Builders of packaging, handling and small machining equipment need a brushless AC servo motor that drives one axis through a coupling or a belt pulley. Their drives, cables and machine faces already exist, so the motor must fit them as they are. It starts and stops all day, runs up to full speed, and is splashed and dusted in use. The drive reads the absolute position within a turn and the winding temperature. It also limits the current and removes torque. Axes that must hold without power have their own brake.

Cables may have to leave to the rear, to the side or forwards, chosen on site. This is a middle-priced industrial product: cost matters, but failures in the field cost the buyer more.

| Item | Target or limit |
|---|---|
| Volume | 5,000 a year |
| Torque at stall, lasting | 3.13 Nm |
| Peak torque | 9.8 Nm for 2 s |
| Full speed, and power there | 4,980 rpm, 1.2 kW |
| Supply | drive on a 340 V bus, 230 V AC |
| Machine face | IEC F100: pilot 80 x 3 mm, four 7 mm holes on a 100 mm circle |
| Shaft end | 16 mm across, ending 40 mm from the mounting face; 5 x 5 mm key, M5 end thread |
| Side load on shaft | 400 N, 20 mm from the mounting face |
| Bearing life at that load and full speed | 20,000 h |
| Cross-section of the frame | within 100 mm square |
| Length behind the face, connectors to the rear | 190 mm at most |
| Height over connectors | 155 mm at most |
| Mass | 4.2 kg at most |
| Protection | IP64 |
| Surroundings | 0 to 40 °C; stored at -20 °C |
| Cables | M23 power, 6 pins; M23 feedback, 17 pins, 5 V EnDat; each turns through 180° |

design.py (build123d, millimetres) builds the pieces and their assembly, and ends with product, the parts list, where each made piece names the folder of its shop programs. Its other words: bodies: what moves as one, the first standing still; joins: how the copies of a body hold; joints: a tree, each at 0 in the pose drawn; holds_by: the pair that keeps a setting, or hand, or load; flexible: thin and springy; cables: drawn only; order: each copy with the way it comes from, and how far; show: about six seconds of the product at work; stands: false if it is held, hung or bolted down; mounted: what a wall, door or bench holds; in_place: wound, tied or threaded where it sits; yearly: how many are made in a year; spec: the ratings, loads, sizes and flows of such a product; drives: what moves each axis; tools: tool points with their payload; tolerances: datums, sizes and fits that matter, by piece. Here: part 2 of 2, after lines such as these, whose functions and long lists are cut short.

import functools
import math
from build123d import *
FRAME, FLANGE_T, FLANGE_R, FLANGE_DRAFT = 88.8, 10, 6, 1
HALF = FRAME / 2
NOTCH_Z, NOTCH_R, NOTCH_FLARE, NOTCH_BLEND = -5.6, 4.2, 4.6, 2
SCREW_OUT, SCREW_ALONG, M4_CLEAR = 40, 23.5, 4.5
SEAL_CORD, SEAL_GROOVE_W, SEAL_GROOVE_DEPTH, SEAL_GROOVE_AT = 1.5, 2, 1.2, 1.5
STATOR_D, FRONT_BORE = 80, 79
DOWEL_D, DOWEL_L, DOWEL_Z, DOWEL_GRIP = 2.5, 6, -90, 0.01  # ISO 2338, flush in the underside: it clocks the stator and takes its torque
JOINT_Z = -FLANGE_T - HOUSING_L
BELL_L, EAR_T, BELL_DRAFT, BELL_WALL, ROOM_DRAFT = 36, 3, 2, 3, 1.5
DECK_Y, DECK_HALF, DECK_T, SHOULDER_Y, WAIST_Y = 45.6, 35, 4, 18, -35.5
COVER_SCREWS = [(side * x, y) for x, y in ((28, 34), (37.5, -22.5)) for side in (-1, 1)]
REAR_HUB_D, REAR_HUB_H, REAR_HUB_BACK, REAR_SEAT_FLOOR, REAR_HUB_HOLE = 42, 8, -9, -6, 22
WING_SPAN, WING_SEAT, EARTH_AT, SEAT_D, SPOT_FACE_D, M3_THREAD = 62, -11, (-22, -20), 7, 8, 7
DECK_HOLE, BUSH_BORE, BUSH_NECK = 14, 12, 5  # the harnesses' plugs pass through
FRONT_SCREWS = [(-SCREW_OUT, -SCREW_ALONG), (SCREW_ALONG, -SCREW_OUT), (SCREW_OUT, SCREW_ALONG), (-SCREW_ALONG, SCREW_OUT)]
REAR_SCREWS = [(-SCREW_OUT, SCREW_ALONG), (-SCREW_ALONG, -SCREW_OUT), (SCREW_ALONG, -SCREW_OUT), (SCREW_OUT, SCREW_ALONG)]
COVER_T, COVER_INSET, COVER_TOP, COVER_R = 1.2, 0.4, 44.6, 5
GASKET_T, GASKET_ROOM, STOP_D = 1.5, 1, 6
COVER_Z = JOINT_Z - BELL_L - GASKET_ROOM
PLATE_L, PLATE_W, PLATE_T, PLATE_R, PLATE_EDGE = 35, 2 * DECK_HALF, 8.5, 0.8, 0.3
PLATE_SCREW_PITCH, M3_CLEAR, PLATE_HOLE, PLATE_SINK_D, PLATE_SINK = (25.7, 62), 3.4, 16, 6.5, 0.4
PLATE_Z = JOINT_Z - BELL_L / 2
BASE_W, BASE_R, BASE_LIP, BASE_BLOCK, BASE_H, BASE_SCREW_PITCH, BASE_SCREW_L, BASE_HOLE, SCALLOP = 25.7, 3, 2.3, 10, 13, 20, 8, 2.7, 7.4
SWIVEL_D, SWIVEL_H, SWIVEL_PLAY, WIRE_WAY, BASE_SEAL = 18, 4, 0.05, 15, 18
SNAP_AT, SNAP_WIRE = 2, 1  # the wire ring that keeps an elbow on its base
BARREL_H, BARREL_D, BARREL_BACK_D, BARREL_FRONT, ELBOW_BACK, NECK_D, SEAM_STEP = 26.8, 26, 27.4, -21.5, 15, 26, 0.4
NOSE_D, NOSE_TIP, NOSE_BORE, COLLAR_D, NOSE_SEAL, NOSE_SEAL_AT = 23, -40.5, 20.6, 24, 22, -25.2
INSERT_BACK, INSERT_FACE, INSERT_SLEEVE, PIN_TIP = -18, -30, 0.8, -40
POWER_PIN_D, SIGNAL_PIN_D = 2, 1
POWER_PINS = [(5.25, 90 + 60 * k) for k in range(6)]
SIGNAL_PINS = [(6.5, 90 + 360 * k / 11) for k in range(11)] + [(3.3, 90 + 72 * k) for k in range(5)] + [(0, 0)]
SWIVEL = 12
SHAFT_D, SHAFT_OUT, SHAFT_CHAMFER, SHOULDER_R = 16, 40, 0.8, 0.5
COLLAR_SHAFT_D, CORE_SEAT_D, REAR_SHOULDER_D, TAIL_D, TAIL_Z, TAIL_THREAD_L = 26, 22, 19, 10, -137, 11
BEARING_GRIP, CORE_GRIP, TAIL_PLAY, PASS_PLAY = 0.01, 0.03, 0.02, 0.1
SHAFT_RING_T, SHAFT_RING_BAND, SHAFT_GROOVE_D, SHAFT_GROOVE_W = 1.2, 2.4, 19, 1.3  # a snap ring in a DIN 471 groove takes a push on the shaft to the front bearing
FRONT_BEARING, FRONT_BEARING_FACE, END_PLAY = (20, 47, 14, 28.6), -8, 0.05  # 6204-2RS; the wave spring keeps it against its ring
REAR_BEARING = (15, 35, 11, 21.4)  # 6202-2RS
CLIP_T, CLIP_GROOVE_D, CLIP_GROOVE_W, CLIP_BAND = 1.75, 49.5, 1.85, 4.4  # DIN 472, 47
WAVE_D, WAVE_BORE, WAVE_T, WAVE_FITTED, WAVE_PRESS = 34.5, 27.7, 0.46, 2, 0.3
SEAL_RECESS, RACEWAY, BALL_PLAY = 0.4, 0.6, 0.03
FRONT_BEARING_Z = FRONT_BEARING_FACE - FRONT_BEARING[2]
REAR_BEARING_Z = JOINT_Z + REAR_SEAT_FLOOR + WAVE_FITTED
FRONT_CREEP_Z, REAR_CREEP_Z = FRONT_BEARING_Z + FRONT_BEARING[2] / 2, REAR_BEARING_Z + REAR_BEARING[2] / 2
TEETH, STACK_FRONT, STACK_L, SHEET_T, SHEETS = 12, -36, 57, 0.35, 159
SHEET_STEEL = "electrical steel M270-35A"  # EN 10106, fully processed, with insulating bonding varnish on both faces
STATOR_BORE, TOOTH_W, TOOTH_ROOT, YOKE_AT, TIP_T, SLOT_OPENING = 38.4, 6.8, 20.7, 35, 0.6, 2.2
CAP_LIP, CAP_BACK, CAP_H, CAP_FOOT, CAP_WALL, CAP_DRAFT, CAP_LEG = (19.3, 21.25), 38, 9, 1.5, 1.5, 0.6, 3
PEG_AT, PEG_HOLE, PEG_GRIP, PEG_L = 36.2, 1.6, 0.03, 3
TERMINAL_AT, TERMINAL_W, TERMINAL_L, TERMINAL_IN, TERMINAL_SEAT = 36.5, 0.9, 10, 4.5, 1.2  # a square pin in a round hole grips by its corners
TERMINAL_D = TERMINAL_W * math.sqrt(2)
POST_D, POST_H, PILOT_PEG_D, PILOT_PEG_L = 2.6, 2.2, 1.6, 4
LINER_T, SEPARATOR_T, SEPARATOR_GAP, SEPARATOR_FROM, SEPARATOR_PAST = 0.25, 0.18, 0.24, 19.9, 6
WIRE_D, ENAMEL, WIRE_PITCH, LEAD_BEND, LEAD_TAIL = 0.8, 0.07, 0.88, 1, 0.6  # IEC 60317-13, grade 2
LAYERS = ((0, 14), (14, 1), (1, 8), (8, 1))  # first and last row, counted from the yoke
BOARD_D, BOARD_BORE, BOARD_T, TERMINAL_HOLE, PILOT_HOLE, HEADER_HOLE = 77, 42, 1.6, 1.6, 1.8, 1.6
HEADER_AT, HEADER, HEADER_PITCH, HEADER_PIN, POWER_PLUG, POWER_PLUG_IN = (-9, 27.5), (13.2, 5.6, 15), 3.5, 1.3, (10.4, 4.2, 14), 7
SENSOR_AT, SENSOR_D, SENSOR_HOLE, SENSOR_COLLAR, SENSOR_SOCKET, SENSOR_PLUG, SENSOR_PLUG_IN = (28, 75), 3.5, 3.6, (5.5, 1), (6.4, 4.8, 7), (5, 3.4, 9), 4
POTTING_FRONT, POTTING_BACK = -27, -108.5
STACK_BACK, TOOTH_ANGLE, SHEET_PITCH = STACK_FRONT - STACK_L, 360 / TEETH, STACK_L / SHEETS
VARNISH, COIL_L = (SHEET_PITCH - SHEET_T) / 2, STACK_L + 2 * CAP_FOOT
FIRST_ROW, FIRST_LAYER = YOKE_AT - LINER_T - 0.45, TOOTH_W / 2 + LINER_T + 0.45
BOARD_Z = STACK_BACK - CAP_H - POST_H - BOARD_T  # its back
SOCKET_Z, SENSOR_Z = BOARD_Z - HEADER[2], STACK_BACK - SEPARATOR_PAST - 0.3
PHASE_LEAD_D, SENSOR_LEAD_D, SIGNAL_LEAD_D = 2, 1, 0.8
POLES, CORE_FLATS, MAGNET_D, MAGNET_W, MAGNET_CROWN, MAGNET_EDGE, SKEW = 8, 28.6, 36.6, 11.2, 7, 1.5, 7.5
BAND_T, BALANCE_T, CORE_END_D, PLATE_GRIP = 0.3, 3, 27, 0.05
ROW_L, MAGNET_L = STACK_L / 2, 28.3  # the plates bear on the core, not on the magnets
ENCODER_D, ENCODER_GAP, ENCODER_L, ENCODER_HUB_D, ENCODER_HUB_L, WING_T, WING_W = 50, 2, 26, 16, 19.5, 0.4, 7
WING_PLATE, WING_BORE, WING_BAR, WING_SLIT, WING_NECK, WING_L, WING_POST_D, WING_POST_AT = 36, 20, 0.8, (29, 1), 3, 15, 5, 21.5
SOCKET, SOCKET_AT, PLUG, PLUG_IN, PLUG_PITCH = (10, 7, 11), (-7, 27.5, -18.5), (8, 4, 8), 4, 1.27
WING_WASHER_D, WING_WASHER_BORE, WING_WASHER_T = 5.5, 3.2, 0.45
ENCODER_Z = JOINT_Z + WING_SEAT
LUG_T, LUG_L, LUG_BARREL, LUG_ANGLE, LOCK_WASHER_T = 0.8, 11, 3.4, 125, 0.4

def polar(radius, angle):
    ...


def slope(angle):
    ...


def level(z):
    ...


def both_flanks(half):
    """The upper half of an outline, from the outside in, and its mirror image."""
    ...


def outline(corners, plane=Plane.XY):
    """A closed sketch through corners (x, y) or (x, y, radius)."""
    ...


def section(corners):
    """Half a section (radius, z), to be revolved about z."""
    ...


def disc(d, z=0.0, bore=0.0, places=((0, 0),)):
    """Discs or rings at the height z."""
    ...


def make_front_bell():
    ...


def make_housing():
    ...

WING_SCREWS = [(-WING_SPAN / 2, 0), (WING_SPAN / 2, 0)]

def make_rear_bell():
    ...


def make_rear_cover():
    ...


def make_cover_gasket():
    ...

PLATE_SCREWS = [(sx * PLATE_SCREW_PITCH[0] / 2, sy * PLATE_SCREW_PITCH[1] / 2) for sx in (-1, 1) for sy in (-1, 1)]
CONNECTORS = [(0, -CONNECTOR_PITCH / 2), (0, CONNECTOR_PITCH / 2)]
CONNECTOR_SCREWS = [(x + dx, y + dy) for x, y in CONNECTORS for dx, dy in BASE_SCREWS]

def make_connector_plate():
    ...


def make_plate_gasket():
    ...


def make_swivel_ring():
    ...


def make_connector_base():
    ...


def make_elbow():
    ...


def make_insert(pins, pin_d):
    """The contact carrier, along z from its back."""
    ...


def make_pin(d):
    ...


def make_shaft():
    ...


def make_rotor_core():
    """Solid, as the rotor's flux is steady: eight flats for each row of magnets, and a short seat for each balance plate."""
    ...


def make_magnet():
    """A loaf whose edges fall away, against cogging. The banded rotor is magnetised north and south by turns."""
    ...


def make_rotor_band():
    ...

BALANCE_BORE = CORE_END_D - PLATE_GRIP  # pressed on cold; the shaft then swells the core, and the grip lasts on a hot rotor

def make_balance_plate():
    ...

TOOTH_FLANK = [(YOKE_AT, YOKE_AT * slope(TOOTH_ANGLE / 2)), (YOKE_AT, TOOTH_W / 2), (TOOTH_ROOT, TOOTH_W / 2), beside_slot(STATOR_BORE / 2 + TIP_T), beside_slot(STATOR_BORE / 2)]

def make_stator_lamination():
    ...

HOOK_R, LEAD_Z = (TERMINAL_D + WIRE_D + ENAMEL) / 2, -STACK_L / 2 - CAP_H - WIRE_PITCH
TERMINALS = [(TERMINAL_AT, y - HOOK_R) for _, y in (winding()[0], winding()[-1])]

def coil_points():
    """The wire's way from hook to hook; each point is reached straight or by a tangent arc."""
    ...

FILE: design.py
def coil_moves():
    """Each stretch of the wire as its run, and for a bend also its axis and angle."""
    points = coil_points()
    heading = (points[1] - points[0]).normalized()
    for here, there in zip(points, points[1:]):
        run = there - here
        aside = run - heading * run.dot(heading)
        if aside.length < 0.001:
            yield run, None, 0
        else:
            axis, angle = Axis(here + aside * (run.length / aside.length) ** 2 / 2, heading.cross(aside)), round(2 * heading.get_angle(run))
            yield run, axis, angle
            heading = heading.rotate(Axis((0, 0, 0), axis.direction), angle)


def make_coil():
    """41 turns in four layers; both ends are stripped and hooked round the tooth's terminal pins."""
    with BuildSketch(Plane(coil_points()[0], z_dir=(1, 0, 0))) as wire:
        Circle((WIRE_D + ENAMEL) / 2)
    cut, skin = wire.sketch.edge(), [wire.sketch.face()]
    for run, axis, angle in coil_moves():
        skin.append(Face.revolve(cut, angle, axis) if angle else Face.extrude(cut, run))
        cut = cut.rotate(axis, angle) if angle else cut.translate(run)
    with BuildPart() as coil:
        add(Solid(Shell([*skin, Face(Wire(cut))])))
    return coil.part


def at_separator(x):
    """Where caps and liners end, beside the separator in the slot's middle."""
    return x, x * slope(TOOTH_ANGLE / 2) - SEPARATOR_GAP / 2 / math.cos(math.pi / TEETH)


LIP_PLAN = both_flanks([at_separator(CAP_LIP[1]), at_separator(CAP_LIP[0])])
WALL_PLAN = both_flanks([(CAP_BACK, at_separator(YOKE_AT)[1] - 1), at_separator(YOKE_AT)])
LINER_FLAPS = at_separator(CAP_LIP[1]), at_separator(YOKE_AT - LINER_T)


def arch(half, start, end):
    """Over a tooth's end, from x = start to end: upright as far as the liners reach, then round."""
    with BuildPart() as solid:
        with BuildSketch(Plane.YZ.offset(start)):
            SlotCenterToCenter(2 * CAP_FOOT, 2 * half, rotation=90)
        extrude(amount=end - start)
        split(bisect_by=Plane.XY)
    return solid.part


def cap_hollow():
    with BuildPart() as hollow:
        with BuildSketch():
            with Locations(((CAP_LIP[1] + YOKE_AT) / 2, 0)):
                RectangleRounded(YOKE_AT - CAP_LIP[1] - 0.4, TOOTH_W - 2 * CAP_WALL, 0.5)
        extrude(amount=CAP_FOOT + TOOTH_W / 2 - CAP_WALL - 0.5, taper=4 * CAP_DRAFT)
        fillet(hollow.edges().group_by(Axis.Z)[-1], 0.3)
    return hollow.part


@functools.cache
def make_insulator():
    """A tooth's end cap: a saddle between a lip and a wall. Two legs straddle the tooth's neck and a peg is pressed into the yoke.
    One shape serves both ends; at the back its wall carries the terminal pins and the board."""
    leg = [(CAP_LIP[1], TOOTH_W / 2), at_separator(CAP_LIP[1]), at_separator(CAP_LIP[0]), (CAP_LIP[0], TOOTH_FLANK[3][1]), *TOOTH_FLANK[3:1:-1]]
    with BuildPart() as cap:
        for plan in (LIP_PLAN, WALL_PLAN):
            extrude(outline(plan), CAP_H, taper=CAP_DRAFT)
        add(arch(TOOTH_W / 2, CAP_LIP[1] - 0.5, YOKE_AT + 0.5))
        add(cap_hollow(), mode=Mode.SUBTRACT)
        for side in (1, -1):
            extrude(outline([(x, side * y) for x, y in leg]), CAP_LEG, dir=(0, 0, -1))
        extrude(disc(PEG_HOLE + PEG_GRIP, places=[(PEG_AT, 0)]), -PEG_L)
        chamfer(cap.edges().filter_by(GeomType.CIRCLE).sort_by(Axis.Z)[0], 0.3)
        extrude(disc(POST_D, CAP_H, places=[(TERMINAL_AT, 0)]), POST_H, taper=CAP_DRAFT)
        extrude(disc(PILOT_PEG_D, CAP_H + POST_H, places=[(TERMINAL_AT, 0)]), PILOT_PEG_L, taper=4)
        extrude(disc(TERMINAL_SEAT, CAP_H, places=[(x, -y) for x, y in TERMINALS]), -TERMINAL_IN, mode=Mode.SUBTRACT)
    return cap.part


def make_slot_liner():
    """A channel that covers a tooth's flank, its yoke and its shoe as far as the separator, and laps over both caps."""
    (inner, inner_y), (outer, outer_y), flank = *LINER_FLAPS, TOOTH_W / 2 + LINER_T
    fold = [(inner, inner_y), (inner, TOOTH_W / 2, 2 * LINER_T), (YOKE_AT, TOOTH_W / 2, 2 * LINER_T), (YOKE_AT, outer_y),
            (outer, outer_y), (outer, flank, LINER_T), (inner + LINER_T, flank, LINER_T), (inner + LINER_T, inner_y)]
    with BuildPart() as liner:
        extrude(outline(fold), COIL_L / 2, both=True)
    return liner.part


def make_terminal_pin():
    with BuildPart() as pin:
        Box(TERMINAL_W, TERMINAL_W, TERMINAL_L, align=(Align.CENTER, Align.CENTER, Align.MAX))
        chamfer(pin.edges().filter_by(Plane.XY), 0.3 * TERMINAL_W)
    return pin.part


SEPARATOR_TO = math.hypot(*TOOTH_FLANK[0]) - 0.1
SEPARATOR_OUTLINE = both_flanks([(SEPARATOR_TO, STACK_L / 2 + SEPARATOR_PAST, 1), (SEPARATOR_FROM, STACK_L / 2 + SEPARATOR_PAST, 1)])


def make_phase_separator():
    """Stands between the two coils of a slot, its edges between the neighbouring liners."""
    with BuildPart() as separator:
        extrude(outline(SEPARATOR_OUTLINE), SEPARATOR_T)
    return separator.part


TOOTH_ANGLES = [90 + k * TOOTH_ANGLE for k in range(TEETH)]
COIL_PADS = [tuple(Vector(*place).rotate(Axis.Z, angle))[:2] for angle in TOOTH_ANGLES for place in TERMINALS]
POSTS = [polar(TERMINAL_AT, angle) for angle in TOOTH_ANGLES]
HEADER_PINS = [(side * HEADER_PITCH, 0) for side in (1, 0, -1)]
HEADER_PADS = [(HEADER_AT[0] + x, HEADER_AT[1]) for x, _ in HEADER_PINS]


def make_winding_board():
    with BuildPart() as board:
        extrude(disc(BOARD_D, bore=BOARD_BORE), BOARD_T)
        for d, places in ((TERMINAL_HOLE, COIL_PADS), (PILOT_HOLE, POSTS), (HEADER_HOLE, HEADER_PADS), (SENSOR_HOLE, [polar(*SENSOR_AT)])):
            extrude(disc(d, places=places), BOARD_T, mode=Mode.SUBTRACT)
    return board.part


def make_plug(size):
    """A crimp plug, from its tip along -z. The rib on its side keys it and carries its latch."""
    with BuildPart() as plug:
        with BuildSketch():
            Rectangle(*size[:2])
            with Locations((0, size[1] / 2)):
                Rectangle(size[0] / 4, 2)
        extrude(amount=-size[2])
        chamfer(plug.edges().group_by(Axis.Z)[-1], 0.3)
    return plug.part


def make_power_socket():
    """Stands on the back of the board, and reaches through the rear bell's window."""
    with BuildPart() as socket:
        Box(*HEADER, align=(Align.CENTER, Align.CENTER, Align.MAX))
        extrude(disc(HEADER_PIN, places=HEADER_PINS), BOARD_T + 0.5)
        add(make_plug(POWER_PLUG).moved(Pos(0, 0, POWER_PLUG_IN - HEADER[2])), mode=Mode.SUBTRACT)
    return socket.part


def make_thermistor():
    """A bead in the tip of a closed sleeve, which stands in the board on its collar and ends in a socket."""
    r, collar, mouth = SENSOR_D / 2, SENSOR_COLLAR[0] / 2, -HEADER[2]
    stem = [(0, mouth + SENSOR_SOCKET[2]), (r, mouth + SENSOR_SOCKET[2]), (r, -SENSOR_COLLAR[1]), (collar, -SENSOR_COLLAR[1]), (collar, 0), (r, 0), (r, SENSOR_Z - BOARD_Z, r - 0.2), (0, SENSOR_Z - BOARD_Z)]
    with BuildPart() as probe:
        revolve(section(stem), Axis.Z)
        with Locations((0, 0, mouth + SENSOR_SOCKET[2] / 2)):
            Box(*SENSOR_SOCKET)
        add(make_plug(SENSOR_PLUG).moved(Pos(0, 0, mouth + SENSOR_PLUG_IN)), mode=Mode.SUBTRACT)
    return probe.part


COIL_STEP = FIRST_ROW - (LAYERS[-1][0] + 0.6) * WIRE_PITCH
COIL_ROOM = [(FIRST_LAYER + (layers - 0.5) * WIRE_PITCH, *span) for layers, span in ((2, (CAP_LIP[1] - 0.2, COIL_STEP)), (4, (COIL_STEP, YOKE_AT + 0.2)))]  # half width, from, to


def potted_end(bore, height):
    """The resin round the twelve end turns, from the stack's end."""
    with BuildPart() as tooth:
        add([arch(*room) for room in COIL_ROOM])
        for plan in (LIP_PLAN, WALL_PLAN):
            extrude(outline(plan), CAP_H)
        for x, y in (*LINER_FLAPS, (CAP_BACK, TOOTH_W / 2)):  # the liners' flaps, and the mark of the cap's gate
            extrude(outline(both_flanks([(x + LINER_T, y), (x, y)])), CAP_FOOT)
    with BuildPart() as resin:
        extrude(disc(bore, bore=STATOR_BORE), height)
        add([tooth.part.rotate(Axis.Z, angle) for angle in TOOTH_ANGLES], mode=Mode.SUBTRACT)
    return resin.part


def make_potting():
    """Drawn in under vacuum round a plug in the bore; z = 0 at the stack's back. It also fills between the wires, behind the liners and round the terminals."""
    board, ((low, *_), (high, *_)) = BOARD_Z - STACK_BACK, COIL_ROOM
    coil_side = [(YOKE_AT - LINER_T, high), (COIL_STEP + 0.5, high), (COIL_STEP, low + WIRE_PITCH), (COIL_STEP, low), (CAP_LIP[1] + 2, low)]
    slot_side = [tuple(Vector(*point).rotate(Axis.Z, -TOOTH_ANGLE / 2))[:2] for point in coil_side]
    with BuildPart() as resin:
        add(potted_end(FRONT_BORE, POTTING_FRONT - STACK_FRONT).moved(Pos(0, 0, STACK_L)))
        add(potted_end(STATOR_D, STACK_BACK - POTTING_BACK).mirror(Plane.XY))
        with BuildSketch():
            with PolarLocations(0, TEETH, TOOTH_ANGLE / 2):
                add(outline(both_flanks(slot_side)))
        extrude(amount=STACK_L)
        with BuildSketch(level(STACK_L / 2)):
            with PolarLocations((SEPARATOR_FROM + SEPARATOR_TO) / 2, TEETH, TOOTH_ANGLE / 2):
                Rectangle(SEPARATOR_TO - SEPARATOR_FROM, SEPARATOR_T)
        extrude(amount=STACK_L / 2 + SEPARATOR_PAST, both=True, mode=Mode.SUBTRACT)
        with BuildSketch(level(board)):  # the coils' leads and hooks
            with PolarLocations(0, TEETH):
                with Locations(*[(FIRST_ROW - 1.6 * WIRE_PITCH, y) for _, y in TERMINALS]):
                    Rectangle(CAP_BACK - FIRST_ROW + 1.6 * WIRE_PITCH, 3 * HOOK_R + 0.2, align=(Align.MIN, Align.CENTER))
        extrude(amount=-board - CAP_FOOT, mode=Mode.SUBTRACT)
        extrude(disc(POST_D, board, places=POSTS), -board - CAP_H, mode=Mode.SUBTRACT)
        extrude(disc(BOARD_D, board, BOARD_BORE), BOARD_T, mode=Mode.SUBTRACT)
        extrude(disc(TERMINAL_D, board, places=COIL_PADS), TERMINAL_IN - TERMINAL_L - CAP_H - board, mode=Mode.SUBTRACT)
        extrude(disc(PILOT_PEG_D, board, places=POSTS), BOARD_T - PILOT_PEG_L, mode=Mode.SUBTRACT)
        for piece, place in ((make_power_socket(), HEADER_AT), (make_thermistor(), polar(*SENSOR_AT))):
            add(piece.moved(Pos(*place, board)), mode=Mode.SUBTRACT)
    return resin.part


# ---------------------------------------------------------------- encoder, from the seat of its wings toward the back

def encoder_hub_section(play):
    r, race, end = ENCODER_HUB_D / 2 + play, ENCODER_HUB_D / 2 + 3 + play, -ENCODER_HUB_L - play
    return [(0, 0), (r, 0), (r, play - 5), (race, play - 5), (race, -15 - play), (r, -15 - play), (r, end), (0, end)]


WING_POSTS = [(0, -WING_POST_AT), (0, WING_POST_AT)]


def make_encoder_wings():
    """The stator coupling, of spring strip. Slits leave a slender bar along each edge: two carry the wings, two the case's posts.
    So the case rides on the shaft and gives sideways at about 60 N/mm, but can't turn."""
    with BuildPart() as wings:
        with BuildSketch():
            RectangleRounded(WING_PLATE, WING_PLATE, 2)
            Rectangle(WING_SPAN, WING_NECK)
            Rectangle(WING_NECK, 2 * WING_POST_AT)
            with PolarLocations((WING_SPAN + WING_W - WING_L) / 2, 2):
                SlotOverall(WING_L, WING_W)
            with Locations(*WING_POSTS):
                Circle(WING_POST_D / 2)
            with PolarLocations((WING_PLATE - WING_SLIT[1]) / 2 - WING_BAR, 4):
                SlotOverall(*WING_SLIT, rotation=90, mode=Mode.SUBTRACT)
            Circle(WING_BORE / 2, mode=Mode.SUBTRACT)
            with Locations(*WING_SCREWS):
                Circle(M3_CLEAR / 2, mode=Mode.SUBTRACT)
        extrude(amount=-WING_T)
    return wings.part


def make_encoder():
    back, r = -ENCODER_GAP - ENCODER_L, ENCODER_D / 2
    with BuildPart() as case:
        extrude(disc(WING_POST_D, -WING_T, places=WING_POSTS), WING_T - ENCODER_GAP)
        revolve(section([(0, -ENCODER_GAP), (r - 0.5, -ENCODER_GAP), (r, -ENCODER_GAP - 0.5), (r, -10), (r - 0.5, -10), (r - 0.5, back, 1.5), (0, back)]), Axis.Z)
        with Locations(SOCKET_AT):
            Box(*SOCKET)
        with Locations((SOCKET_AT[0], SOCKET_AT[1] - SOCKET[1] / 2, SOCKET_AT[2])):
            Box(SOCKET[0], 3, SOCKET[2])
        add(make_encoder_plug().moved(Pos(PLUG_AT)), mode=Mode.SUBTRACT)
        revolve(section(encoder_hub_section(0.05)), Axis.Z, mode=Mode.SUBTRACT)
        extrude(disc(9, -ENCODER_HUB_L), back, mode=Mode.SUBTRACT)
    return case.part


def make_encoder_hub():
    with BuildPart() as hub:
        revolve(section(encoder_hub_section(0)), Axis.Z)
        extrude(disc(TAIL_D), TAIL_Z - ENCODER_Z, mode=Mode.SUBTRACT)
        extrude(disc(M4_CLEAR), -ENCODER_HUB_L, mode=Mode.SUBTRACT)
    return hub.part


PLUG_AT = (SOCKET_AT[0] + SOCKET[0] / 2 - PLUG_IN + PLUG[0] / 2, SOCKET_AT[1] + 0.5, SOCKET_AT[2])


def make_encoder_plug():
    with BuildPart() as plug:
        Box(*PLUG)
        with Locations((0, PLUG[1] / 2, 0)):
            Box(PLUG[0], 1, 1.5)  # keys it
    return plug.part


# ---------------------------------------------------------------- standard parts

def ball_row(bearing, play):
    """The balls as one ring."""
    bore, outside, width, race = bearing
    ball = (outside - bore) / 7
    with BuildPart() as row:
        with Locations((0, 0, width / 2)):
            Torus(race / 2 - RACEWAY + ball, ball + play)
    return row.part


def make_inner_ring(bearing):
    bore, _, width, race = bearing
    with BuildPart() as ring:
        extrude(disc(race, bore=bore), width)
        chamfer(ring.edges().filter_by(GeomType.CIRCLE).group_by(Edge.radius)[0], 0.5)
        add(ball_row(bearing, BALL_PLAY), mode=Mode.SUBTRACT)
    return ring.part


def make_outer_ring(bearing):
    """With its two seals."""
    bore, outside, width, race = bearing
    with BuildPart() as ring:
        extrude(disc(outside, bore=race + 0.6), width)
        chamfer(ring.edges().filter_by(GeomType.CIRCLE).group_by(Edge.radius)[-1], 0.3)
        add(ball_row(bearing, 0))
        for z in (0, width - SEAL_RECESS):
            extrude(disc(outside + bore - race, z), SEAL_RECESS, mode=Mode.SUBTRACT)
    return ring.part


def make_retaining_ring():
    r = CLIP_GROOVE_D / 2
    with BuildPart() as ring:
        with BuildSketch():
            Circle(r)
            with Locations((0, -0.9)):
                Circle(r - CLIP_BAND + 0.9, mode=Mode.SUBTRACT)
            lugs = [polar(r - 3.6, angle) for angle in (256, 284)]
            with Locations(*lugs):
                Circle(2.8)
                Circle(1.25, mode=Mode.SUBTRACT)
            with Locations((0, -r)):
                Rectangle(6, 14, mode=Mode.SUBTRACT)
        extrude(amount=CLIP_T)
    return ring.part


def make_shaft_ring():
    """Flat wire without lugs, so that it keeps the rotor's balance."""
    inner, outer = SHAFT_GROOVE_D / 2, SHAFT_GROOVE_D / 2 + SHAFT_RING_BAND
    with BuildPart() as ring:
        revolve(section([(inner, 0), (outer, 0), (outer, SHAFT_RING_T), (inner, SHAFT_RING_T)]), Axis.Z, 350)
    return ring.part

def make_wave_spring():
    """Three waves. They stand 4.1 high when free, and are drawn only a little higher than their room."""
    rise = (WAVE_FITTED + WAVE_PRESS - WAVE_T) / 2
    rims = [Edge.make_spline([(*polar(d / 2, a), rise * (1 - math.cos(math.radians(3 * a)))) for a in range(0, 360, 15)], periodic=True) for d in (WAVE_BORE, WAVE_D)]
    with BuildPart() as spring:
        add(Solid.extrude(Face.make_surface_from_curves(*rims), (0, 0, WAVE_T)))
    return spring.part


def make_earth_lug():
    with BuildPart() as lug:
        with BuildSketch():
            Circle(3.2)
            with Locations((LUG_L / 2, 0)):
                Rectangle(LUG_L, 2.6)
            Circle(1.6, mode=Mode.SUBTRACT)
        extrude(amount=LUG_T)
        with BuildSketch(Plane.YZ.offset(LUG_L)):
            with Locations((0, LUG_BARREL / 2)):
                Circle(LUG_BARREL / 2)
        extrude(amount=-5)
    return lug.part


def make_lock_washer():
    with BuildPart() as washer:
        with BuildSketch():
            Circle(2.3)
            with PolarLocations(2.4, 6):
                Rectangle(1.1, 1.3)
            Circle(1.6, mode=Mode.SUBTRACT)
        extrude(amount=LOCK_WASHER_T)
    return washer.part


def make_wing_lock_washer():
    """A ribbed cone that keeps the preload of a short screw. It lies pressed flat, and its ribs are left off."""
    with BuildPart() as washer:
        extrude(disc(WING_WASHER_D, bore=WING_WASHER_BORE), WING_WASHER_T)
    return washer.part


def make_cap_screw(d, length):
    head, key = {2.5: (4.5, 2), 3: (5.5, 2.5), 4: (7, 3)}[d]
    with BuildPart() as screw:
        tip, edge = 0.12 * d, 0.1 * d
        revolve(section([(0, -length), (d / 2 - tip, -length), (d / 2, tip - length), (d / 2, 0), (head / 2, 0), (head / 2, d - edge), (head / 2 - edge, d), (0, d)]), Axis.Z)
        with BuildSketch(level(d)):
            RegularPolygon(key / 2, 6, major_radius=False)
        extrude(amount=-0.55 * d, mode=Mode.SUBTRACT)
    return screw.part


def make_button_screw(d, length):
    head, height, key = {3: (5.7, 1.65, 2), 4: (7.6, 2.2, 2.5)}[d]
    with BuildPart() as screw:
        with BuildSketch(Plane.XZ):
            with BuildLine():
                tip = 0.12 * d
                Polyline((0.2 * head, height), (0, height), (0, -length), (d / 2 - tip, -length), (d / 2, tip - length), (d / 2, 0), (head / 2, 0), (head / 2, 0.15 * height))
                RadiusArc((0.2 * head, height), (head / 2, 0.15 * height), 0.5 * head)
            make_face()
        revolve(axis=Axis.Z)
        with BuildSketch(level(height)):
            RegularPolygon(key / 2, 6, major_radius=False)
        extrude(amount=-0.6 * height, mode=Mode.SUBTRACT)
    return screw.part


def make_dowel():
    with BuildPart() as dowel:
        extrude(disc(DOWEL_D), DOWEL_L)
        chamfer(dowel.edges().filter_by(GeomType.CIRCLE), 0.1 * DOWEL_D)
    return dowel.part


def make_o_ring(bore):
    with BuildPart() as ring:
        Torus((bore + SEAL_CORD) / 2, SEAL_CORD / 2)
    return ring.part


def make_lead_bush():
    """Lines the leads' way through deck and plate; z = 0 on the deck."""
    neck, body, top = DECK_HOLE / 2 - PASS_PLAY, PLATE_HOLE / 2 - PASS_PLAY, PLATE_T - PASS_PLAY
    with BuildPart() as bush:
        revolve(section([(BUSH_BORE / 2, -BUSH_NECK, 0.5), (neck, -BUSH_NECK, 0.3), (neck, 0), (body, 0), (body, top), (BUSH_BORE / 2, top, 0.8)]), Axis.Z)
    return bush.part


# ---------------------------------------------------------------- places

MOTOR = Plane((0, 0, HALF), x_dir=(0, 1, 0), z_dir=(1, 0, 0)).location
BACKWARD = Rot(0, 180, 0)


def at(z, angle=0.0, place=(0, 0)):
    """A place on or beside the shaft, at the station z."""
    return MOTOR * Pos(*place, z) * Rot(0, 0, angle)


def on_plate(place, z=PLATE_T):
    return Pos(PLATE_Z + place[0], place[1], HALF + DECK_Y + z)


POWER = on_plate(CONNECTORS[0]) * Rot(0, 0, SWIVEL)
FEEDBACK = on_plate(CONNECTORS[1]) * Rot(0, 0, SWIVEL)


def in_nose(elbow, x, pin=(0, 0)):
    """A place in an elbow's barrel, with z toward the plug."""
    return elbow * Plane((x, 0, BARREL_H), x_dir=(0, -1, 0), z_dir=(-1, 0, 0)).location * Pos(*polar(*pin))


ROWS = [(STACK_FRONT - ROW_L, SKEW / 2), (STACK_BACK, -SKEW / 2)]
MAGNET_ANGLES = [(k + 0.5) * 360 / POLES for k in range(POLES)]
STACK_Z, SLOT_ANGLES = STACK_BACK + STACK_L / 2, [angle + TOOTH_ANGLE / 2 for angle in TOOTH_ANGLES]
EARTH = at(JOINT_Z + WING_SEAT, LUG_ANGLE, EARTH_AT) * Rot(180, 0, 0)

if __name__ == "__main__":
    stator_sheet, insulator, terminal, coil, magnet = make_stator_lamination(), make_insulator(), make_terminal_pin(), make_coil(), make_magnet()
    base, elbow, balance_plate = make_connector_base(), make_elbow(), make_balance_plate()
    power_pin, signal_pin = make_pin(POWER_PIN_D), make_pin(SIGNAL_PIN_D)
    bell_screw, base_screw, small_screw = make_cap_screw(4, 12), make_cap_screw(2.5, BASE_SCREW_L), make_cap_screw(3, 6)
    cover_screw, plate_screw = make_button_screw(4, 8), make_button_screw(3, 14)
    liner, separator, lead_bush, wing_washer = make_slot_liner(), make_phase_separator(), make_lead_bush(), make_wing_lock_washer()
    seal_at = SEAL_GROOVE_AT + SEAL_GROOVE_W / 2
    assembly = Compound(children=[
        at(JOINT_Z) * make_housing(),  # Housing-1
        at(0) * make_front_bell(),  # Front bell-1
        at(JOINT_Z) * make_rear_bell(),  # Rear bell-1
        at(COVER_Z) * make_rear_cover(),  # Rear cover-1
        at(COVER_Z + GASKET_ROOM - GASKET_T) * make_cover_gasket(),  # Cover gasket-1
        on_plate((0, 0), 0) * make_connector_plate(),  # Connector plate-1
        on_plate((0, 0), (GASKET_ROOM - GASKET_T) / 2) * make_plate_gasket(),  # Plate gasket-1
        *[on_plate(place, 0) * lead_bush for place in CONNECTORS],  # Lead bush
        at(-FLANGE_T - seal_at) * make_o_ring(FRONT_BORE - 2 * SEAL_CORD),  # Front O-ring-1
        at(JOINT_Z + seal_at) * make_o_ring(STATOR_D - 2 * SEAL_CORD),  # Rear O-ring-1
        at(DOWEL_Z, 0, (0, -HALF)) * Rot(-90, 0, 0) * make_dowel(),  # Stator dowel-1
        *[at(STACK_BACK + VARNISH + k * SHEET_PITCH, angle) * stator_sheet for angle in TOOTH_ANGLES for k in range(SHEETS)],  # Stator lamination
        *[at(z, angle) * Rot(flip, 0, 0) * insulator for angle in TOOTH_ANGLES for z, flip in ((STACK_FRONT, 0), (STACK_BACK, 180))],  # Insulator
        *[at(STACK_Z, angle) * Rot(flip, 0, 0) * liner for angle in TOOTH_ANGLES for flip in (0, 180)],  # Slot liner
        *[at(STACK_BACK - CAP_H + TERMINAL_IN, angle) * Pos(place) * terminal for angle in TOOTH_ANGLES for place in TERMINALS],  # Terminal pin
        *[at(STACK_Z, angle) * coil for angle in TOOTH_ANGLES],  # Coil
        *[at(STACK_Z, angle) * Rot(90, 0, 0) * Pos(0, 0, -SEPARATOR_T / 2) * separator for angle in SLOT_ANGLES],  # Phase separator
        at(BOARD_Z) * make_winding_board(),  # Winding board-1
        at(BOARD_Z, 0, HEADER_AT) * make_power_socket(),  # Power socket-1
        at(SOCKET_Z + POWER_PLUG_IN, 0, HEADER_AT) * make_plug(POWER_PLUG),  # Power plug-1
        at(BOARD_Z, 0, polar(*SENSOR_AT)) * make_thermistor(),  # Thermistor-1
        at(SOCKET_Z + SENSOR_PLUG_IN, 0, polar(*SENSOR_AT)) * make_plug(SENSOR_PLUG),  # Thermistor plug-1
        at(STACK_BACK) * make_potting(),  # Potting-1
        at(0) * make_shaft(),  # Shaft-1
        at(STACK_Z) * make_rotor_core(),  # Rotor core-1
        *[at(z + (ROW_L - MAGNET_L) / 2, skew + angle) * magnet for z, skew in ROWS for angle in MAGNET_ANGLES],  # Magnet
        at(STACK_BACK) * make_rotor_band(),  # Rotor band-1
        at(STACK_FRONT) * balance_plate,  # Balance plate-1
        at(STACK_BACK) * BACKWARD * balance_plate,  # Balance plate-2
        at(FRONT_BEARING_Z) * make_inner_ring(FRONT_BEARING),  # Front bearing inner-1
        at(FRONT_BEARING_Z) * make_outer_ring(FRONT_BEARING),  # Front bearing outer-1
        at(REAR_BEARING_Z) * make_inner_ring(REAR_BEARING),  # Rear bearing inner-1
        at(REAR_BEARING_Z) * make_outer_ring(REAR_BEARING),  # Rear bearing outer-1
        at(FRONT_BEARING_FACE) * make_retaining_ring(),  # Retaining ring-1
        at(FRONT_BEARING_FACE) * make_shaft_ring(),  # Shaft ring-1
        at(FRONT_CREEP_Z) * make_o_ring(FRONT_BEARING[1]),  # Front seat O-ring-1
        at(REAR_CREEP_Z) * make_o_ring(REAR_BEARING[1]),  # Rear seat O-ring-1
        at(JOINT_Z + REAR_SEAT_FLOOR) * make_wave_spring(),  # Wave spring-1
        at(ENCODER_Z) * make_encoder(),  # Encoder-1
        at(ENCODER_Z) * make_encoder_wings(),  # Encoder wings-1
        at(ENCODER_Z) * make_encoder_hub(),  # Encoder hub-1
        at(ENCODER_Z) * Pos(PLUG_AT) * make_encoder_plug(),  # Encoder plug-1
        at(ENCODER_Z - ENCODER_HUB_L) * BACKWARD * make_cap_screw(4, 20),  # Encoder screw-1
        *[at(ENCODER_Z - WING_T, 0, place) * BACKWARD * wing_washer for place in WING_SCREWS],  # Wing lock washer
        *[at(ENCODER_Z - WING_T - WING_WASHER_T, 0, place) * BACKWARD * small_screw for place in WING_SCREWS],  # Wing screw
        EARTH * make_lock_washer(),  # Lock washer-1
        EARTH * Pos(0, 0, LOCK_WASHER_T) * make_earth_lug(),  # Earth lug-1
        EARTH * Pos(0, 0, LOCK_WASHER_T + LUG_T) * small_screw,  # Earth screw-1
        on_plate(CONNECTORS[0]) * base,  # Power base-1
        on_plate(CONNECTORS[0], PLATE_T + BASE_H + SNAP_AT) * make_swivel_ring(),  # Power swivel ring-1
        POWER * elbow,  # Power elbow-1
        in_nose(POWER, INSERT_BACK) * make_insert(POWER_PINS, POWER_PIN_D),  # Power insert-1
        *[in_nose(POWER, INSERT_BACK, pin) * power_pin for pin in POWER_PINS],  # Power pin
        on_plate(CONNECTORS[1]) * base,  # Feedback base-1
        on_plate(CONNECTORS[1], PLATE_T + BASE_H + SNAP_AT) * make_swivel_ring(),  # Feedback swivel ring-1
        FEEDBACK * elbow,  # Feedback elbow-1
        in_nose(FEEDBACK, INSERT_BACK) * make_insert(SIGNAL_PINS, SIGNAL_PIN_D),  # Feedback insert-1
        *[in_nose(FEEDBACK, INSERT_BACK, pin) * signal_pin for pin in SIGNAL_PINS],  # Feedback pin
        *[in_nose(place, NOSE_SEAL_AT) * make_o_ring(NOSE_SEAL) for place in (POWER, FEEDBACK)],  # Nose O-ring
        *[on_plate(place, PLATE_T + SEAL_GROOVE_DEPTH - SEAL_CORD / 2) * make_o_ring(BASE_SEAL) for place in CONNECTORS],  # Base O-ring
        *[at(NOTCH_Z, 0, place) * bell_screw for place in FRONT_SCREWS],  # Front screw
        *[at(JOINT_Z - EAR_T, 0, place) * BACKWARD * bell_screw for place in REAR_SCREWS],  # Rear screw
        *[at(COVER_Z - COVER_T, 0, place) * BACKWARD * cover_screw for place in COVER_SCREWS],  # Cover screw
        *[on_plate(place, PLATE_T - PLATE_SINK) * plate_screw for place in PLATE_SCREWS],  # Plate screw
        *[on_plate(place, PLATE_T + BASE_LIP) * base_screw for place in CONNECTOR_SCREWS],  # Connector screw
    ])


# ---------------------------------------------------------------- product

def copies(name, count, first=1):
    return [f"{name}-{k}" for k in range(first, first + count)]


def spot(frame, point, way):
    """A cable's point and direction, given in a frame."""
    start = (frame * Pos(point)).position
    return [[round(v, 2) for v in start], [round(v, 3) for v in ((frame * Pos(Vector(point) + Vector(way))).position - start).normalized()]]


def cable(d, finish, inside, connector, number):
    """From inside the motor up through bush and base to the contact of that number. It keeps its place in the bundle."""
    body, elbow, pins = [("power elbow", POWER, POWER_PINS), ("feedback elbow", FEEDBACK, SIGNAL_PINS)][connector]
    base, (radius, angle) = on_plate(CONNECTORS[connector]), pins[number - 1]
    lane = polar(0.58 * radius, angle - 90)
    return {"d": d, "finish": finish, "through": [
        *[["frame", *spot(MOTOR, point, way)] for point, way in inside],
        *[["frame", *spot(base, (*lane, z), (0, 0, 1))] for z in (-BUSH_NECK - PLATE_T, 0, BASE_H - 1)],
        [body, *spot(in_nose(elbow, INSERT_BACK, (radius, angle)), (0, 0, 0), (0, 0, 1))]]}


def phase_lead(k, finish, pin):
    return cable(PHASE_LEAD_D, finish, [((*HEADER_PADS[k], SOCKET_Z + POWER_PLUG_IN - POWER_PLUG[2]), (0, 0, -1))], 0, pin)


def earth_lead(pin):
    """From its lug round the encoder."""
    (x, y), (dx, dy), z = EARTH_AT, polar(LUG_L, LUG_ANGLE), JOINT_Z - BELL_L / 2 - 2
    inside = [((x + dx, y + dy, ENCODER_Z - LOCK_WASHER_T - LUG_BARREL / 2), (dx, dy, 0)), *[((*polar(WING_SPAN / 2, a), z), (*polar(1, a - 90), 0)) for a in (180, 135)]]
    return cable(PHASE_LEAD_D, "#6aa81e plastic", inside, 0, pin)


def sensor_lead(side, pin):
    x, y = polar(*SENSOR_AT)
    return cable(SENSOR_LEAD_D, "white PTFE plastic", [((x + side * SENSOR_LEAD_D, y, SOCKET_Z + SENSOR_PLUG_IN - SENSOR_PLUG[2]), (0, 0, -1))], 1, pin)


def encoder_lead(k, pin):
    """From a contact of the encoder's plug, which has two rows."""
    contact = (PLUG_AT[0] + PLUG[0] / 2, PLUG_AT[1] + (k % 2 - 0.5) * PLUG_PITCH, ENCODER_Z + PLUG_AT[2] + (k // 2 - 2.5) * PLUG_PITCH)
    return cable(SIGNAL_LEAD_D, "grey plastic", [(contact, (1, 0, 0))], 1, pin)


BACK, FORE, UP = [-1, 0, 0], [1, 0, 0], [0, 0, 1]
STACKS = [copies("Stator lamination", SHEETS, 1 + k * SHEETS) for k in range(TEETH)]
CAPS, LINERS, PINS = ([copies(name, 2, 1 + 2 * k) for k in range(TEETH)] for name in ("Insulator", "Slot liner", "Terminal pin"))
MAGNETS = [copies("Magnet", POLES, 1 + k * POLES) for k in range(len(ROWS))]
POWER_UNIT, FEEDBACK_UNIT = ["Power elbow-1", "Power insert-1", *copies("Power pin", len(POWER_PINS))], ["Feedback elbow-1", "Feedback insert-1", *copies("Feedback pin", len(SIGNAL_PINS))]
ENCODER_NAME = "absolute encoder, single-turn, EnDat, 5 V 0.6 W, 50 mm, blind hollow shaft 10, with spring wings"
POWER_NAME, FEEDBACK_NAME = "M23 swivel elbow power connector, 6 pins, 630 V 28 A", "M23 swivel elbow signal connector, 17 pins, 125 V 7 A"
POWER_RANGE, FEEDBACK_RANGE = [-14, 196], [-219, 12]  # until the elbow meets its neighbour; with that turned aside it goes further


def wound_tooth(k):
    """The stack is baked; caps, liners and pins then stay on it by themselves while it is wound."""
    return {"group": f"tooth {k + 1}", "steps": [
        {"put": STACKS[k][:1]}, *[{"put": [sheet], "from": FORE, "travel": 2} for sheet in STACKS[k][1:]],
        *[{"put": [cap], "from": way, "travel": 10} for cap, way in zip(CAPS[k], (FORE, BACK))],
        *[{"put": [liner], "from": [0, *polar(1, TOOTH_ANGLES[k] + side)], "travel": 12} for liner, side in zip(LINERS[k], (90, -90))],
        {"put": PINS[k], "from": BACK, "travel": 10}, {"put": [f"Coil-{k + 1}"], "in_place": "wound"}]}


product = {
    "name": "Brushless AC servo motor, 92 mm frame",
    "yearly": 5000,
    "pieces": {
        "Housing": {"folder": "housing", "material": "aluminium 6063-T6", "finish": "black paint"},
        "Front bell": {"folder": "front_bell", "material": "aluminium A356", "finish": "aluminium"},
        "Rear bell": {"folder": "rear_bell", "material": "aluminium A356", "finish": "aluminium"},
        "Rear cover": {"folder": "rear_cover", "material": "steel DC01", "finish": "black paint"},
        "Cover gasket": {"folder": "cover_gasket", "material": "foam", "finish": "black rubber"},  # closed-cell silicone sponge
        "Connector plate": {"folder": "connector_plate", "material": "aluminium 6061-T6", "finish": "black anodised"},
        "Plate gasket": {"folder": "plate_gasket", "material": "foam", "finish": "black rubber"},  # the same sponge
        "Stator lamination": {"folder": "stator_lamination", "material": SHEET_STEEL, "finish": "steel"},
        "Rotor core": {"folder": "rotor_core", "material": "free-cutting steel 11SMnPb30", "finish": "steel"},
        "Insulator": {"folder": "insulator", "material": "PPS-GF40", "finish": "#b89868 plastic"},
        "Slot liner": {"folder": "slot_liner", "material": "card", "finish": "#efe6c4 plastic"},  # class H aramid paper with a self-adhesive back
        "Phase separator": {"folder": "phase_separator", "material": "card", "finish": "#efe6c4 plastic"},  # class H aramid paper
        "Coil": {"folder": "coil", "material": "copper", "finish": "copper", "flexible": True},
        "Winding board": {"folder": "winding_board", "material": "FR4", "finish": "green plastic"},
        "Shaft": {"folder": "shaft", "material": "steel C45", "finish": "steel"},
        "Balance plate": {"folder": "balance_plate", "material": "aluminium 6061-T6", "finish": "aluminium"},
        "Potting": {"bought": "heat-conducting epoxy resin for vacuum potting, class H", "material": "resin", "finish": "dark grey plastic", "grams": 115},
        "Thermistor": {"bought": "NTC probe 10 k in a closed PEEK sleeve, wall 0.5, reinforced insulation 4 kV, with keyed 2-pin socket", "material": "PEEK", "finish": "blue plastic", "grams": 0.6},
        "Thermistor plug": {"bought": "keyed latching 2-pin crimp plug, 2 mm pitch", "material": "PBT-GF30", "finish": "white plastic", "grams": 0.2},
        "Terminal pin": {"bought": "tinned square terminal pin 0.9 x 10, pointed", "material": "copper", "finish": "tin", "grams": 0.07},
        "Power socket": {"bought": "keyed 3-pin board socket, 3.5 mm pitch, 600 V, 14 A lasting, 150 C", "material": "PPS-GF40", "finish": "black plastic", "grams": 1.6},
        "Power plug": {"bought": "keyed latching 3-pin crimp plug, 3.5 mm pitch, 600 V, 14 A lasting, 150 C", "material": "PPS-GF40", "finish": "black plastic", "grams": 1},
        "Stator dowel": {"bought": "ISO2338 2.5x6", "material": "stainless steel", "finish": "steel"},
        "Magnet": {"bought": "NdFeB N48SH loaf magnet 28.3 x 11.2 x 4", "material": "NdFeB", "finish": "nickel", "grams": 8.1},
        "Rotor band": {"bought": "resin-bound glass banding tape, class H", "material": "glass fibre", "finish": "#c8b878 plastic", "grams": 3.8},
        "Shaft ring": {"bought": "external snap ring without lugs, 20 x 1.2, for a DIN 471 groove", "material": "stainless spring steel", "finish": "steel", "grams": 1.5, "flexible": True},
        "Front bearing inner": {"bought": "BEARING 6204", "finish": "steel"},
        "Front bearing outer": {"bought": "BEARING 6204", "finish": "blackened steel"},
        "Rear bearing inner": {"bought": "BEARING 6202", "finish": "steel"},
        "Rear bearing outer": {"bought": "BEARING 6202", "finish": "blackened steel"},
        "Retaining ring": {"bought": "DIN 472 internal circlip 47 x 1.75", "material": "spring steel", "finish": "blackened steel", "grams": 7, "flexible": True},
        "Wave spring": {"bought": "bearing preload wave spring 34.5 x 27.7 x 0.46, 4.1 free, 89 N at 2", "material": "spring steel", "finish": "blackened steel", "grams": 1.2, "flexible": True},
        "Encoder": {"bought": ENCODER_NAME, "material": "aluminium", "finish": "aluminium", "grams": 120},
        "Encoder wings": {"bought": ENCODER_NAME, "material": "stainless spring steel", "finish": "steel", "grams": 3.5, "flexible": True},
        "Encoder hub": {"bought": ENCODER_NAME, "material": "stainless steel", "finish": "steel", "grams": 30},
        "Encoder plug": {"bought": "keyed 12-pin crimp plug, 1.27 mm", "material": "PBT-GF30", "finish": "white plastic", "grams": 0.5},
        "Lead bush": {"bought": "insulating shoulder bush 12 x 14 x 16, 13 long", "material": "PA6", "finish": "white plastic", "grams": 0.8},
        "Earth lug": {"bought": "ring terminal M3, 1.5 mm2", "material": "copper", "finish": "tin", "grams": 0.6},
        "Lock washer": {"bought": "DIN 6797 A toothed washer 3.2", "material": "spring steel", "finish": "zinc steel", "grams": 0.05},
        "Wing lock washer": {"bought": "ribbed conical locking washer for M3, 3.2 x 5.5 x 0.45", "material": "spring steel", "finish": "zinc steel", "grams": 0.05},
        "Power base": {"bought": POWER_NAME, "material": "zinc", "finish": "nickel", "grams": 30},
        "Power swivel ring": {"bought": POWER_NAME, "material": "stainless spring steel", "finish": "steel", "grams": 0.3, "flexible": True},
        "Power elbow": {"bought": POWER_NAME, "material": "zinc", "finish": "nickel", "grams": 70},
        "Power insert": {"bought": POWER_NAME, "material": "PBT-GF30", "finish": "#6e1a1a plastic", "grams": 6},
        "Power pin": {"bought": POWER_NAME, "material": "brass", "finish": "gold", "grams": 0.6},
        "Feedback base": {"bought": FEEDBACK_NAME, "material": "zinc", "finish": "nickel", "grams": 30},
        "Feedback swivel ring": {"bought": FEEDBACK_NAME, "material": "stainless spring steel", "finish": "steel", "grams": 0.3, "flexible": True},
        "Feedback elbow": {"bought": FEEDBACK_NAME, "material": "zinc", "finish": "nickel", "grams": 70},
        "Feedback insert": {"bought": FEEDBACK_NAME, "material": "PBT-GF30", "finish": "dark grey plastic", "grams": 6},
        "Feedback pin": {"bought": FEEDBACK_NAME, "material": "brass", "finish": "gold", "grams": 0.15},
        "Front O-ring": {"bought": "ORING 76x1.5", "finish": "black rubber"},
        "Rear O-ring": {"bought": "ORING 77x1.5", "finish": "black rubber"},
        "Front seat O-ring": {"bought": "ORING 47x1.5", "material": "rubber FKM", "finish": "black rubber"},
        "Rear seat O-ring": {"bought": "ORING 35x1.5", "material": "rubber FKM", "finish": "black rubber"},
        "Nose O-ring": {"bought": "ORING 22x1.5", "finish": "black rubber"},
        "Base O-ring": {"bought": "ORING 18x1.5", "finish": "black rubber"},
        # Every screw but the earth screw has a locking patch (DIN 267-27)
        "Front screw": {"bought": "ISO4762 M4x12", "finish": "blackened steel"},
        "Rear screw": {"bought": "ISO4762 M4x12", "finish": "blackened steel"},
        "Encoder screw": {"bought": "ISO4762 M4x20", "finish": "blackened steel"},
        "Wing screw": {"bought": "ISO4762 M3x6", "finish": "zinc steel"},
        "Earth screw": {"bought": "ISO4762 M3x6", "finish": "zinc steel"},
        "Cover screw": {"bought": "ISO7380 M4x8", "finish": "zinc steel"},
        "Plate screw": {"bought": "ISO7380 M3x14", "finish": "zinc steel"},
        "Connector screw": {"bought": "ISO4762 M2.5x8", "finish": "zinc steel"},
    },
    "bodies": {
        "frame": ["Housing-1"],
        "rotor": ["Shaft-1", "Shaft ring-1", "Rotor core-1", *MAGNETS[0], *MAGNETS[1], "Rotor band-1", *copies("Balance plate", 2), "Front bearing inner-1", "Rear bearing inner-1", "Encoder hub-1", "Encoder screw-1"],
        "power elbow": [*POWER_UNIT, "Nose O-ring-1"],
        "feedback elbow": [*FEEDBACK_UNIT, "Nose O-ring-2"],
    },
    "joins": [
        *[[a, b, "glue"] for stack in STACKS for a, b in zip(stack, stack[1:])],  # bonding varnish, baked under pressure
        *[[cap, sheet, "press"] for caps, stack in zip(CAPS, STACKS) for cap, sheet in zip(caps, (stack[-1], stack[0]))],  # a peg grips eight sheets
        *[[liner, stack[0], "glue"] for liners, stack in zip(LINERS, STACKS) for liner in liners],  # along the whole stack
        *[[pin, *other] for k, pins in enumerate(PINS) for pin in pins for other in ((CAPS[k][1], "press"), (f"Coil-{k + 1}", "solder"), ("Winding board-1", "solder"))],
        ["Power socket-1", "Winding board-1", "solder"],
        ["Stator dowel-1", "Housing-1", "press"],
        # The resin bonds every sheet and wire; the housing is also shrunk on the ring of teeth, with a film of the same resin between them for the heat
        *[[piece, "Potting-1", "glue"] for piece in ("Housing-1", "Winding board-1", "Thermistor-1", *copies("Insulator", 2 * TEETH), *copies("Phase separator", TEETH), *(stack[0] for stack in STACKS))],
        *[[piece, "Shaft-1", "press"] for piece in ("Rotor core-1", "Front bearing inner-1", "Rear bearing inner-1")],  # the core's grip carries the torque
        *[[plate, "Rotor core-1", "press"] for plate in copies("Balance plate", 2)],
        *[[magnet, other, "glue"] for row in MAGNETS for magnet in row for other in ("Rotor core-1", "Rotor band-1")],
        ["Front bearing outer-1", "Front bell-1", "press"],
        ["Cover gasket-1", "Rear bell-1", "glue"],  # its self-adhesive back
        *[[f"{plug} plug-1", socket, "press"] for plug, socket in (("Encoder", "Encoder-1"), ("Power", "Power socket-1"), ("Thermistor", "Thermistor-1"))],  # they latch
    ],
    "joints": [
        {"name": "shaft", "type": "hinge", "on": "frame", "moves": "rotor", "at": [0, 0, HALF], "axis": FORE},
        {"name": "power swivel", "type": "hinge", "on": "frame", "moves": "power elbow", "at": list(POWER.position), "axis": UP, "range": POWER_RANGE, "holds_by": ["Power base-1", "Power elbow-1"]},
        {"name": "feedback swivel", "type": "hinge", "on": "frame", "moves": "feedback elbow", "at": list(FEEDBACK.position), "axis": UP, "range": FEEDBACK_RANGE, "holds_by": ["Feedback base-1", "Feedback elbow-1"]},
    ],
    # The rotor's press fits are held evenly about their drawn sizes, so that core and balance plates keep their grip when hot.
    "tolerances": {
        "Shaft": {"features": [{"at": [(CORE_SEAT_D + CORE_GRIP) / 2, 0, STACK_Z], "size": "js6"}]},
        "Rotor core": {"datums": [[CORE_SEAT_D / 2, 0, ROW_L / 2], [CORE_FLATS / 2, 0, ROW_L]],
                       "features": [{"at": [CORE_SEAT_D / 2, 0, ROW_L / 2], "size": "JS7", "ra": 0.8},
                                    *[{"at": [CORE_END_D / 2, 0, side * (ROW_L + BALANCE_T / 2)], "size": "js7", "ra": 0.8} for side in (1, -1)]]},
        "Balance plate": {"features": [{"at": [BALANCE_BORE / 2, 0, BALANCE_T / 2], "size": "JS7", "ra": 0.8}]},
    },
    # 164 turns and 0.86 ohms a phase. With warm magnets 0.63 Nm/A: 3.13 Nm at 5 A, about 92 W of heat; 9.9 Nm on a hot motor at 19 A for 2 s, with the teeth saturating.
    # The rotor's inertia is 9.2e-5 kg m2.
    # 41 V a 1000 rpm from cold, so 1.2 kW (2.3 Nm) at 4980 rpm needs up to 220 V of the drive's 230.
    "drives": [{"joint": "shaft", "by": ["Coil-1", "Magnet-1"], "rated": 3.13, "peak": 9.8, "speed": 4980 * 6, "brake": False}],
    "tools": [{"on": "Shaft-1", "at": [SHAFT_OUT, 0, HALF], "payload_kg": 0}],
    # Rails, both from the outside drive, which also holds the fuses, the current limit and the stop circuit:
    #   power, three phases from a 340 V bus, 5 A, and 19 A for 2 s: power pins 1, 2, 6 > 1 mm2 PTFE leads > power plug and socket > winding board > terminal pins > four coils a phase, in star
    #   earth: power pin 3 > green-yellow lead > lug on the rear bell > bare joint faces and screw seats > housing, cover, plate and elbows; pins 4 and 5 (brake) are free
    #   feedback, 5 V 0.12 A: pins 8, 7 > two of ten cores > encoder; clock on 4, 5, data on 15, 16, sine and cosine on 2, 1, 11, 12
    #   winding temperature: pins 9, 13 > two leads > thermistor plug > thermistor
    # Every lead has 15 mm of slack in its elbow for the swivel
    "cables": [
        phase_lead(0, "white plastic", 2),
        phase_lead(1, "red plastic", 1),
        phase_lead(2, "black plastic", 6),
        earth_lead(3),
        sensor_lead(-1, 9),
        sensor_lead(1, 13),
        *[encoder_lead(k, pin) for k, pin in enumerate((8, 7, 4, 5, 15, 16, 2, 1, 11, 12))],
    ],
    "order": [
        {"put": ["Housing-1"]},
        {"put": ["Stator dowel-1"], "from": [0, 0, -1], "travel": 10},
        {"group": "stator", "steps": [
            wound_tooth(0), {"put": ["@tooth 1"]},
            *[step for k in range(1, TEETH) for step in (wound_tooth(k), {"put": [f"@tooth {k + 1}"], "from": BACK, "travel": 86})],
            {"put": copies("Phase separator", TEETH), "from": BACK, "travel": 76},
            {"group": "board", "steps": [{"put": ["Winding board-1"]}, {"put": ["Power socket-1"], "from": BACK, "travel": 10}]},
            {"put": ["@board"], "from": BACK, "travel": 10}]},
        {"put": ["@stator"], "from": BACK, "travel": 96},  # into the housing at 180 C, socket up, so that the dowel finds the groove of the lowest tooth
        {"put": ["Thermistor-1"], "from": BACK, "travel": 25},
        {"put": ["Potting-1"], "in_place": "poured"},  # under vacuum; the stator is then surge and flash tested
        {"group": "rotor", "steps": [
            {"put": ["Shaft-1"]},
            {"group": "core", "steps": [{"put": ["Rotor core-1"]}, {"put": ["Balance plate-1"], "from": FORE, "travel": 10}, {"put": ["Balance plate-2"], "from": BACK, "travel": 10}]},
            {"put": ["@core"], "from": BACK, "travel": 111},
            *[{"put": [magnet], "from": [0, *polar(1, skew + angle)], "travel": 10} for row, (_, skew) in zip(MAGNETS, ROWS) for magnet, angle in zip(row, MAGNET_ANGLES)],
            {"put": ["Rotor band-1"], "in_place": "wound"},
            {"put": ["Rear bearing inner-1", "Rear bearing outer-1"], "from": BACK, "travel": 30},
            {"group": "drive end", "steps": [
                {"put": ["Front bell-1"]},
                {"put": ["Front seat O-ring-1"], "from": FORE, "travel": 25},
                {"put": ["Front bearing inner-1", "Front bearing outer-1"], "from": FORE, "travel": 30},
                {"put": ["Retaining ring-1"], "from": FORE, "travel": 15},
                {"put": ["Front O-ring-1"], "from": BACK, "travel": 15}]},
            {"put": ["@drive end"], "from": FORE, "travel": 70},
            {"put": ["Shaft ring-1"], "from": FORE, "travel": 50}]},
        {"put": ["@rotor"], "from": FORE, "travel": 131},
        {"put": copies("Front screw", 4), "from": FORE, "travel": 20},
        {"group": "rear end", "steps": [
            {"put": ["Rear bell-1"]}, {"put": ["Wave spring-1"], "from": FORE, "travel": 20}, {"put": ["Rear seat O-ring-1", "Rear O-ring-1"], "from": FORE, "travel": 10}]},
        {"put": ["@rear end"], "from": BACK, "travel": 35},
        {"put": copies("Rear screw", 4), "from": BACK, "travel": 50},
        {"put": ["Plate gasket-1"], "from": UP, "travel": 10},
        {"put": ["Connector plate-1"], "from": UP, "travel": 10},
        {"put": copies("Plate screw", 4), "from": UP, "travel": 20},
        {"put": copies("Lead bush", 2), "from": UP, "travel": 15},

        {"put": copies("Base O-ring", 2), "from": UP, "travel": 5},
        {"put": ["Power base-1", "Power swivel ring-1"], "from": UP, "travel": 10},
        {"put": ["Feedback base-1", "Feedback swivel ring-1"], "from": UP, "travel": 10},
        {"put": copies("Connector screw", 8), "from": UP, "travel": 25},
        # Each elbow is wired on the bench. Its harness's plugs and lug drop through base and bush, and it snaps over its ring.
        {"put": POWER_UNIT, "from": UP, "travel": 35},
        {"put": FEEDBACK_UNIT, "from": UP, "travel": 35},
        {"put": copies("Nose O-ring", 2), "from": [*polar(-1, SWIVEL), 0], "travel": 25},
        {"put": ["Power plug-1", "Thermistor plug-1"], "from": BACK, "travel": 45},
        {"put": ["Lock washer-1"], "from": BACK, "travel": 30},
        {"put": ["Earth lug-1"], "from": BACK, "travel": 30},
        {"put": ["Earth screw-1"], "from": BACK, "travel": 35},
        {"put": ["Encoder-1", "Encoder wings-1", "Encoder hub-1"], "from": BACK, "travel": 35},
        {"put": ["Encoder screw-1"], "from": BACK, "travel": 40},
        {"put": copies("Wing lock washer", 2), "from": BACK, "travel": 40},
        {"put": copies("Wing screw", 2), "from": BACK, "travel": 40},  # after the hub, so that the shaft centres the case within the play of their holes
        {"put": ["Encoder plug-1"], "path": [[0, PLUG_IN + 1, 0], [-20, 0, 0]]},
        {"put": ["Cover gasket-1"], "from": BACK, "travel": 10},
        {"put": ["Rear cover-1"], "from": BACK, "travel": 10},
        {"put": copies("Cover screw", 4), "from": BACK, "travel": 15},
    ],
    "show": [
        {"move": {"shaft": 90}, "seconds": 0.7}, {"move": {"shaft": -180}, "seconds": 1}, {"move": {"shaft": 1080}, "seconds": 2.3, "steady": True},
        {"move": {"power swivel": 100, "feedback swivel": -100}, "seconds": 1}, {"move": {"power swivel": 0, "feedback swivel": 0}, "seconds": 1},
    ],
    "stands": False,
    "mounted": ["Front bell-1"],
    "spec": {"grams": 3900, "size": [None, FRAME, 140], "mates": [["Front bell-1", "PCD 100"]], "volts": 230, "watts": 1200, "ip": 64,
             "loads": [{"on": "Shaft-1", "newtons": 400, "way": [0, 0, -1], "at": [SHAFT_OUT / 2, 0, HALF]}, {"joint": "shaft", "newton_metres": 9.8}]},
}
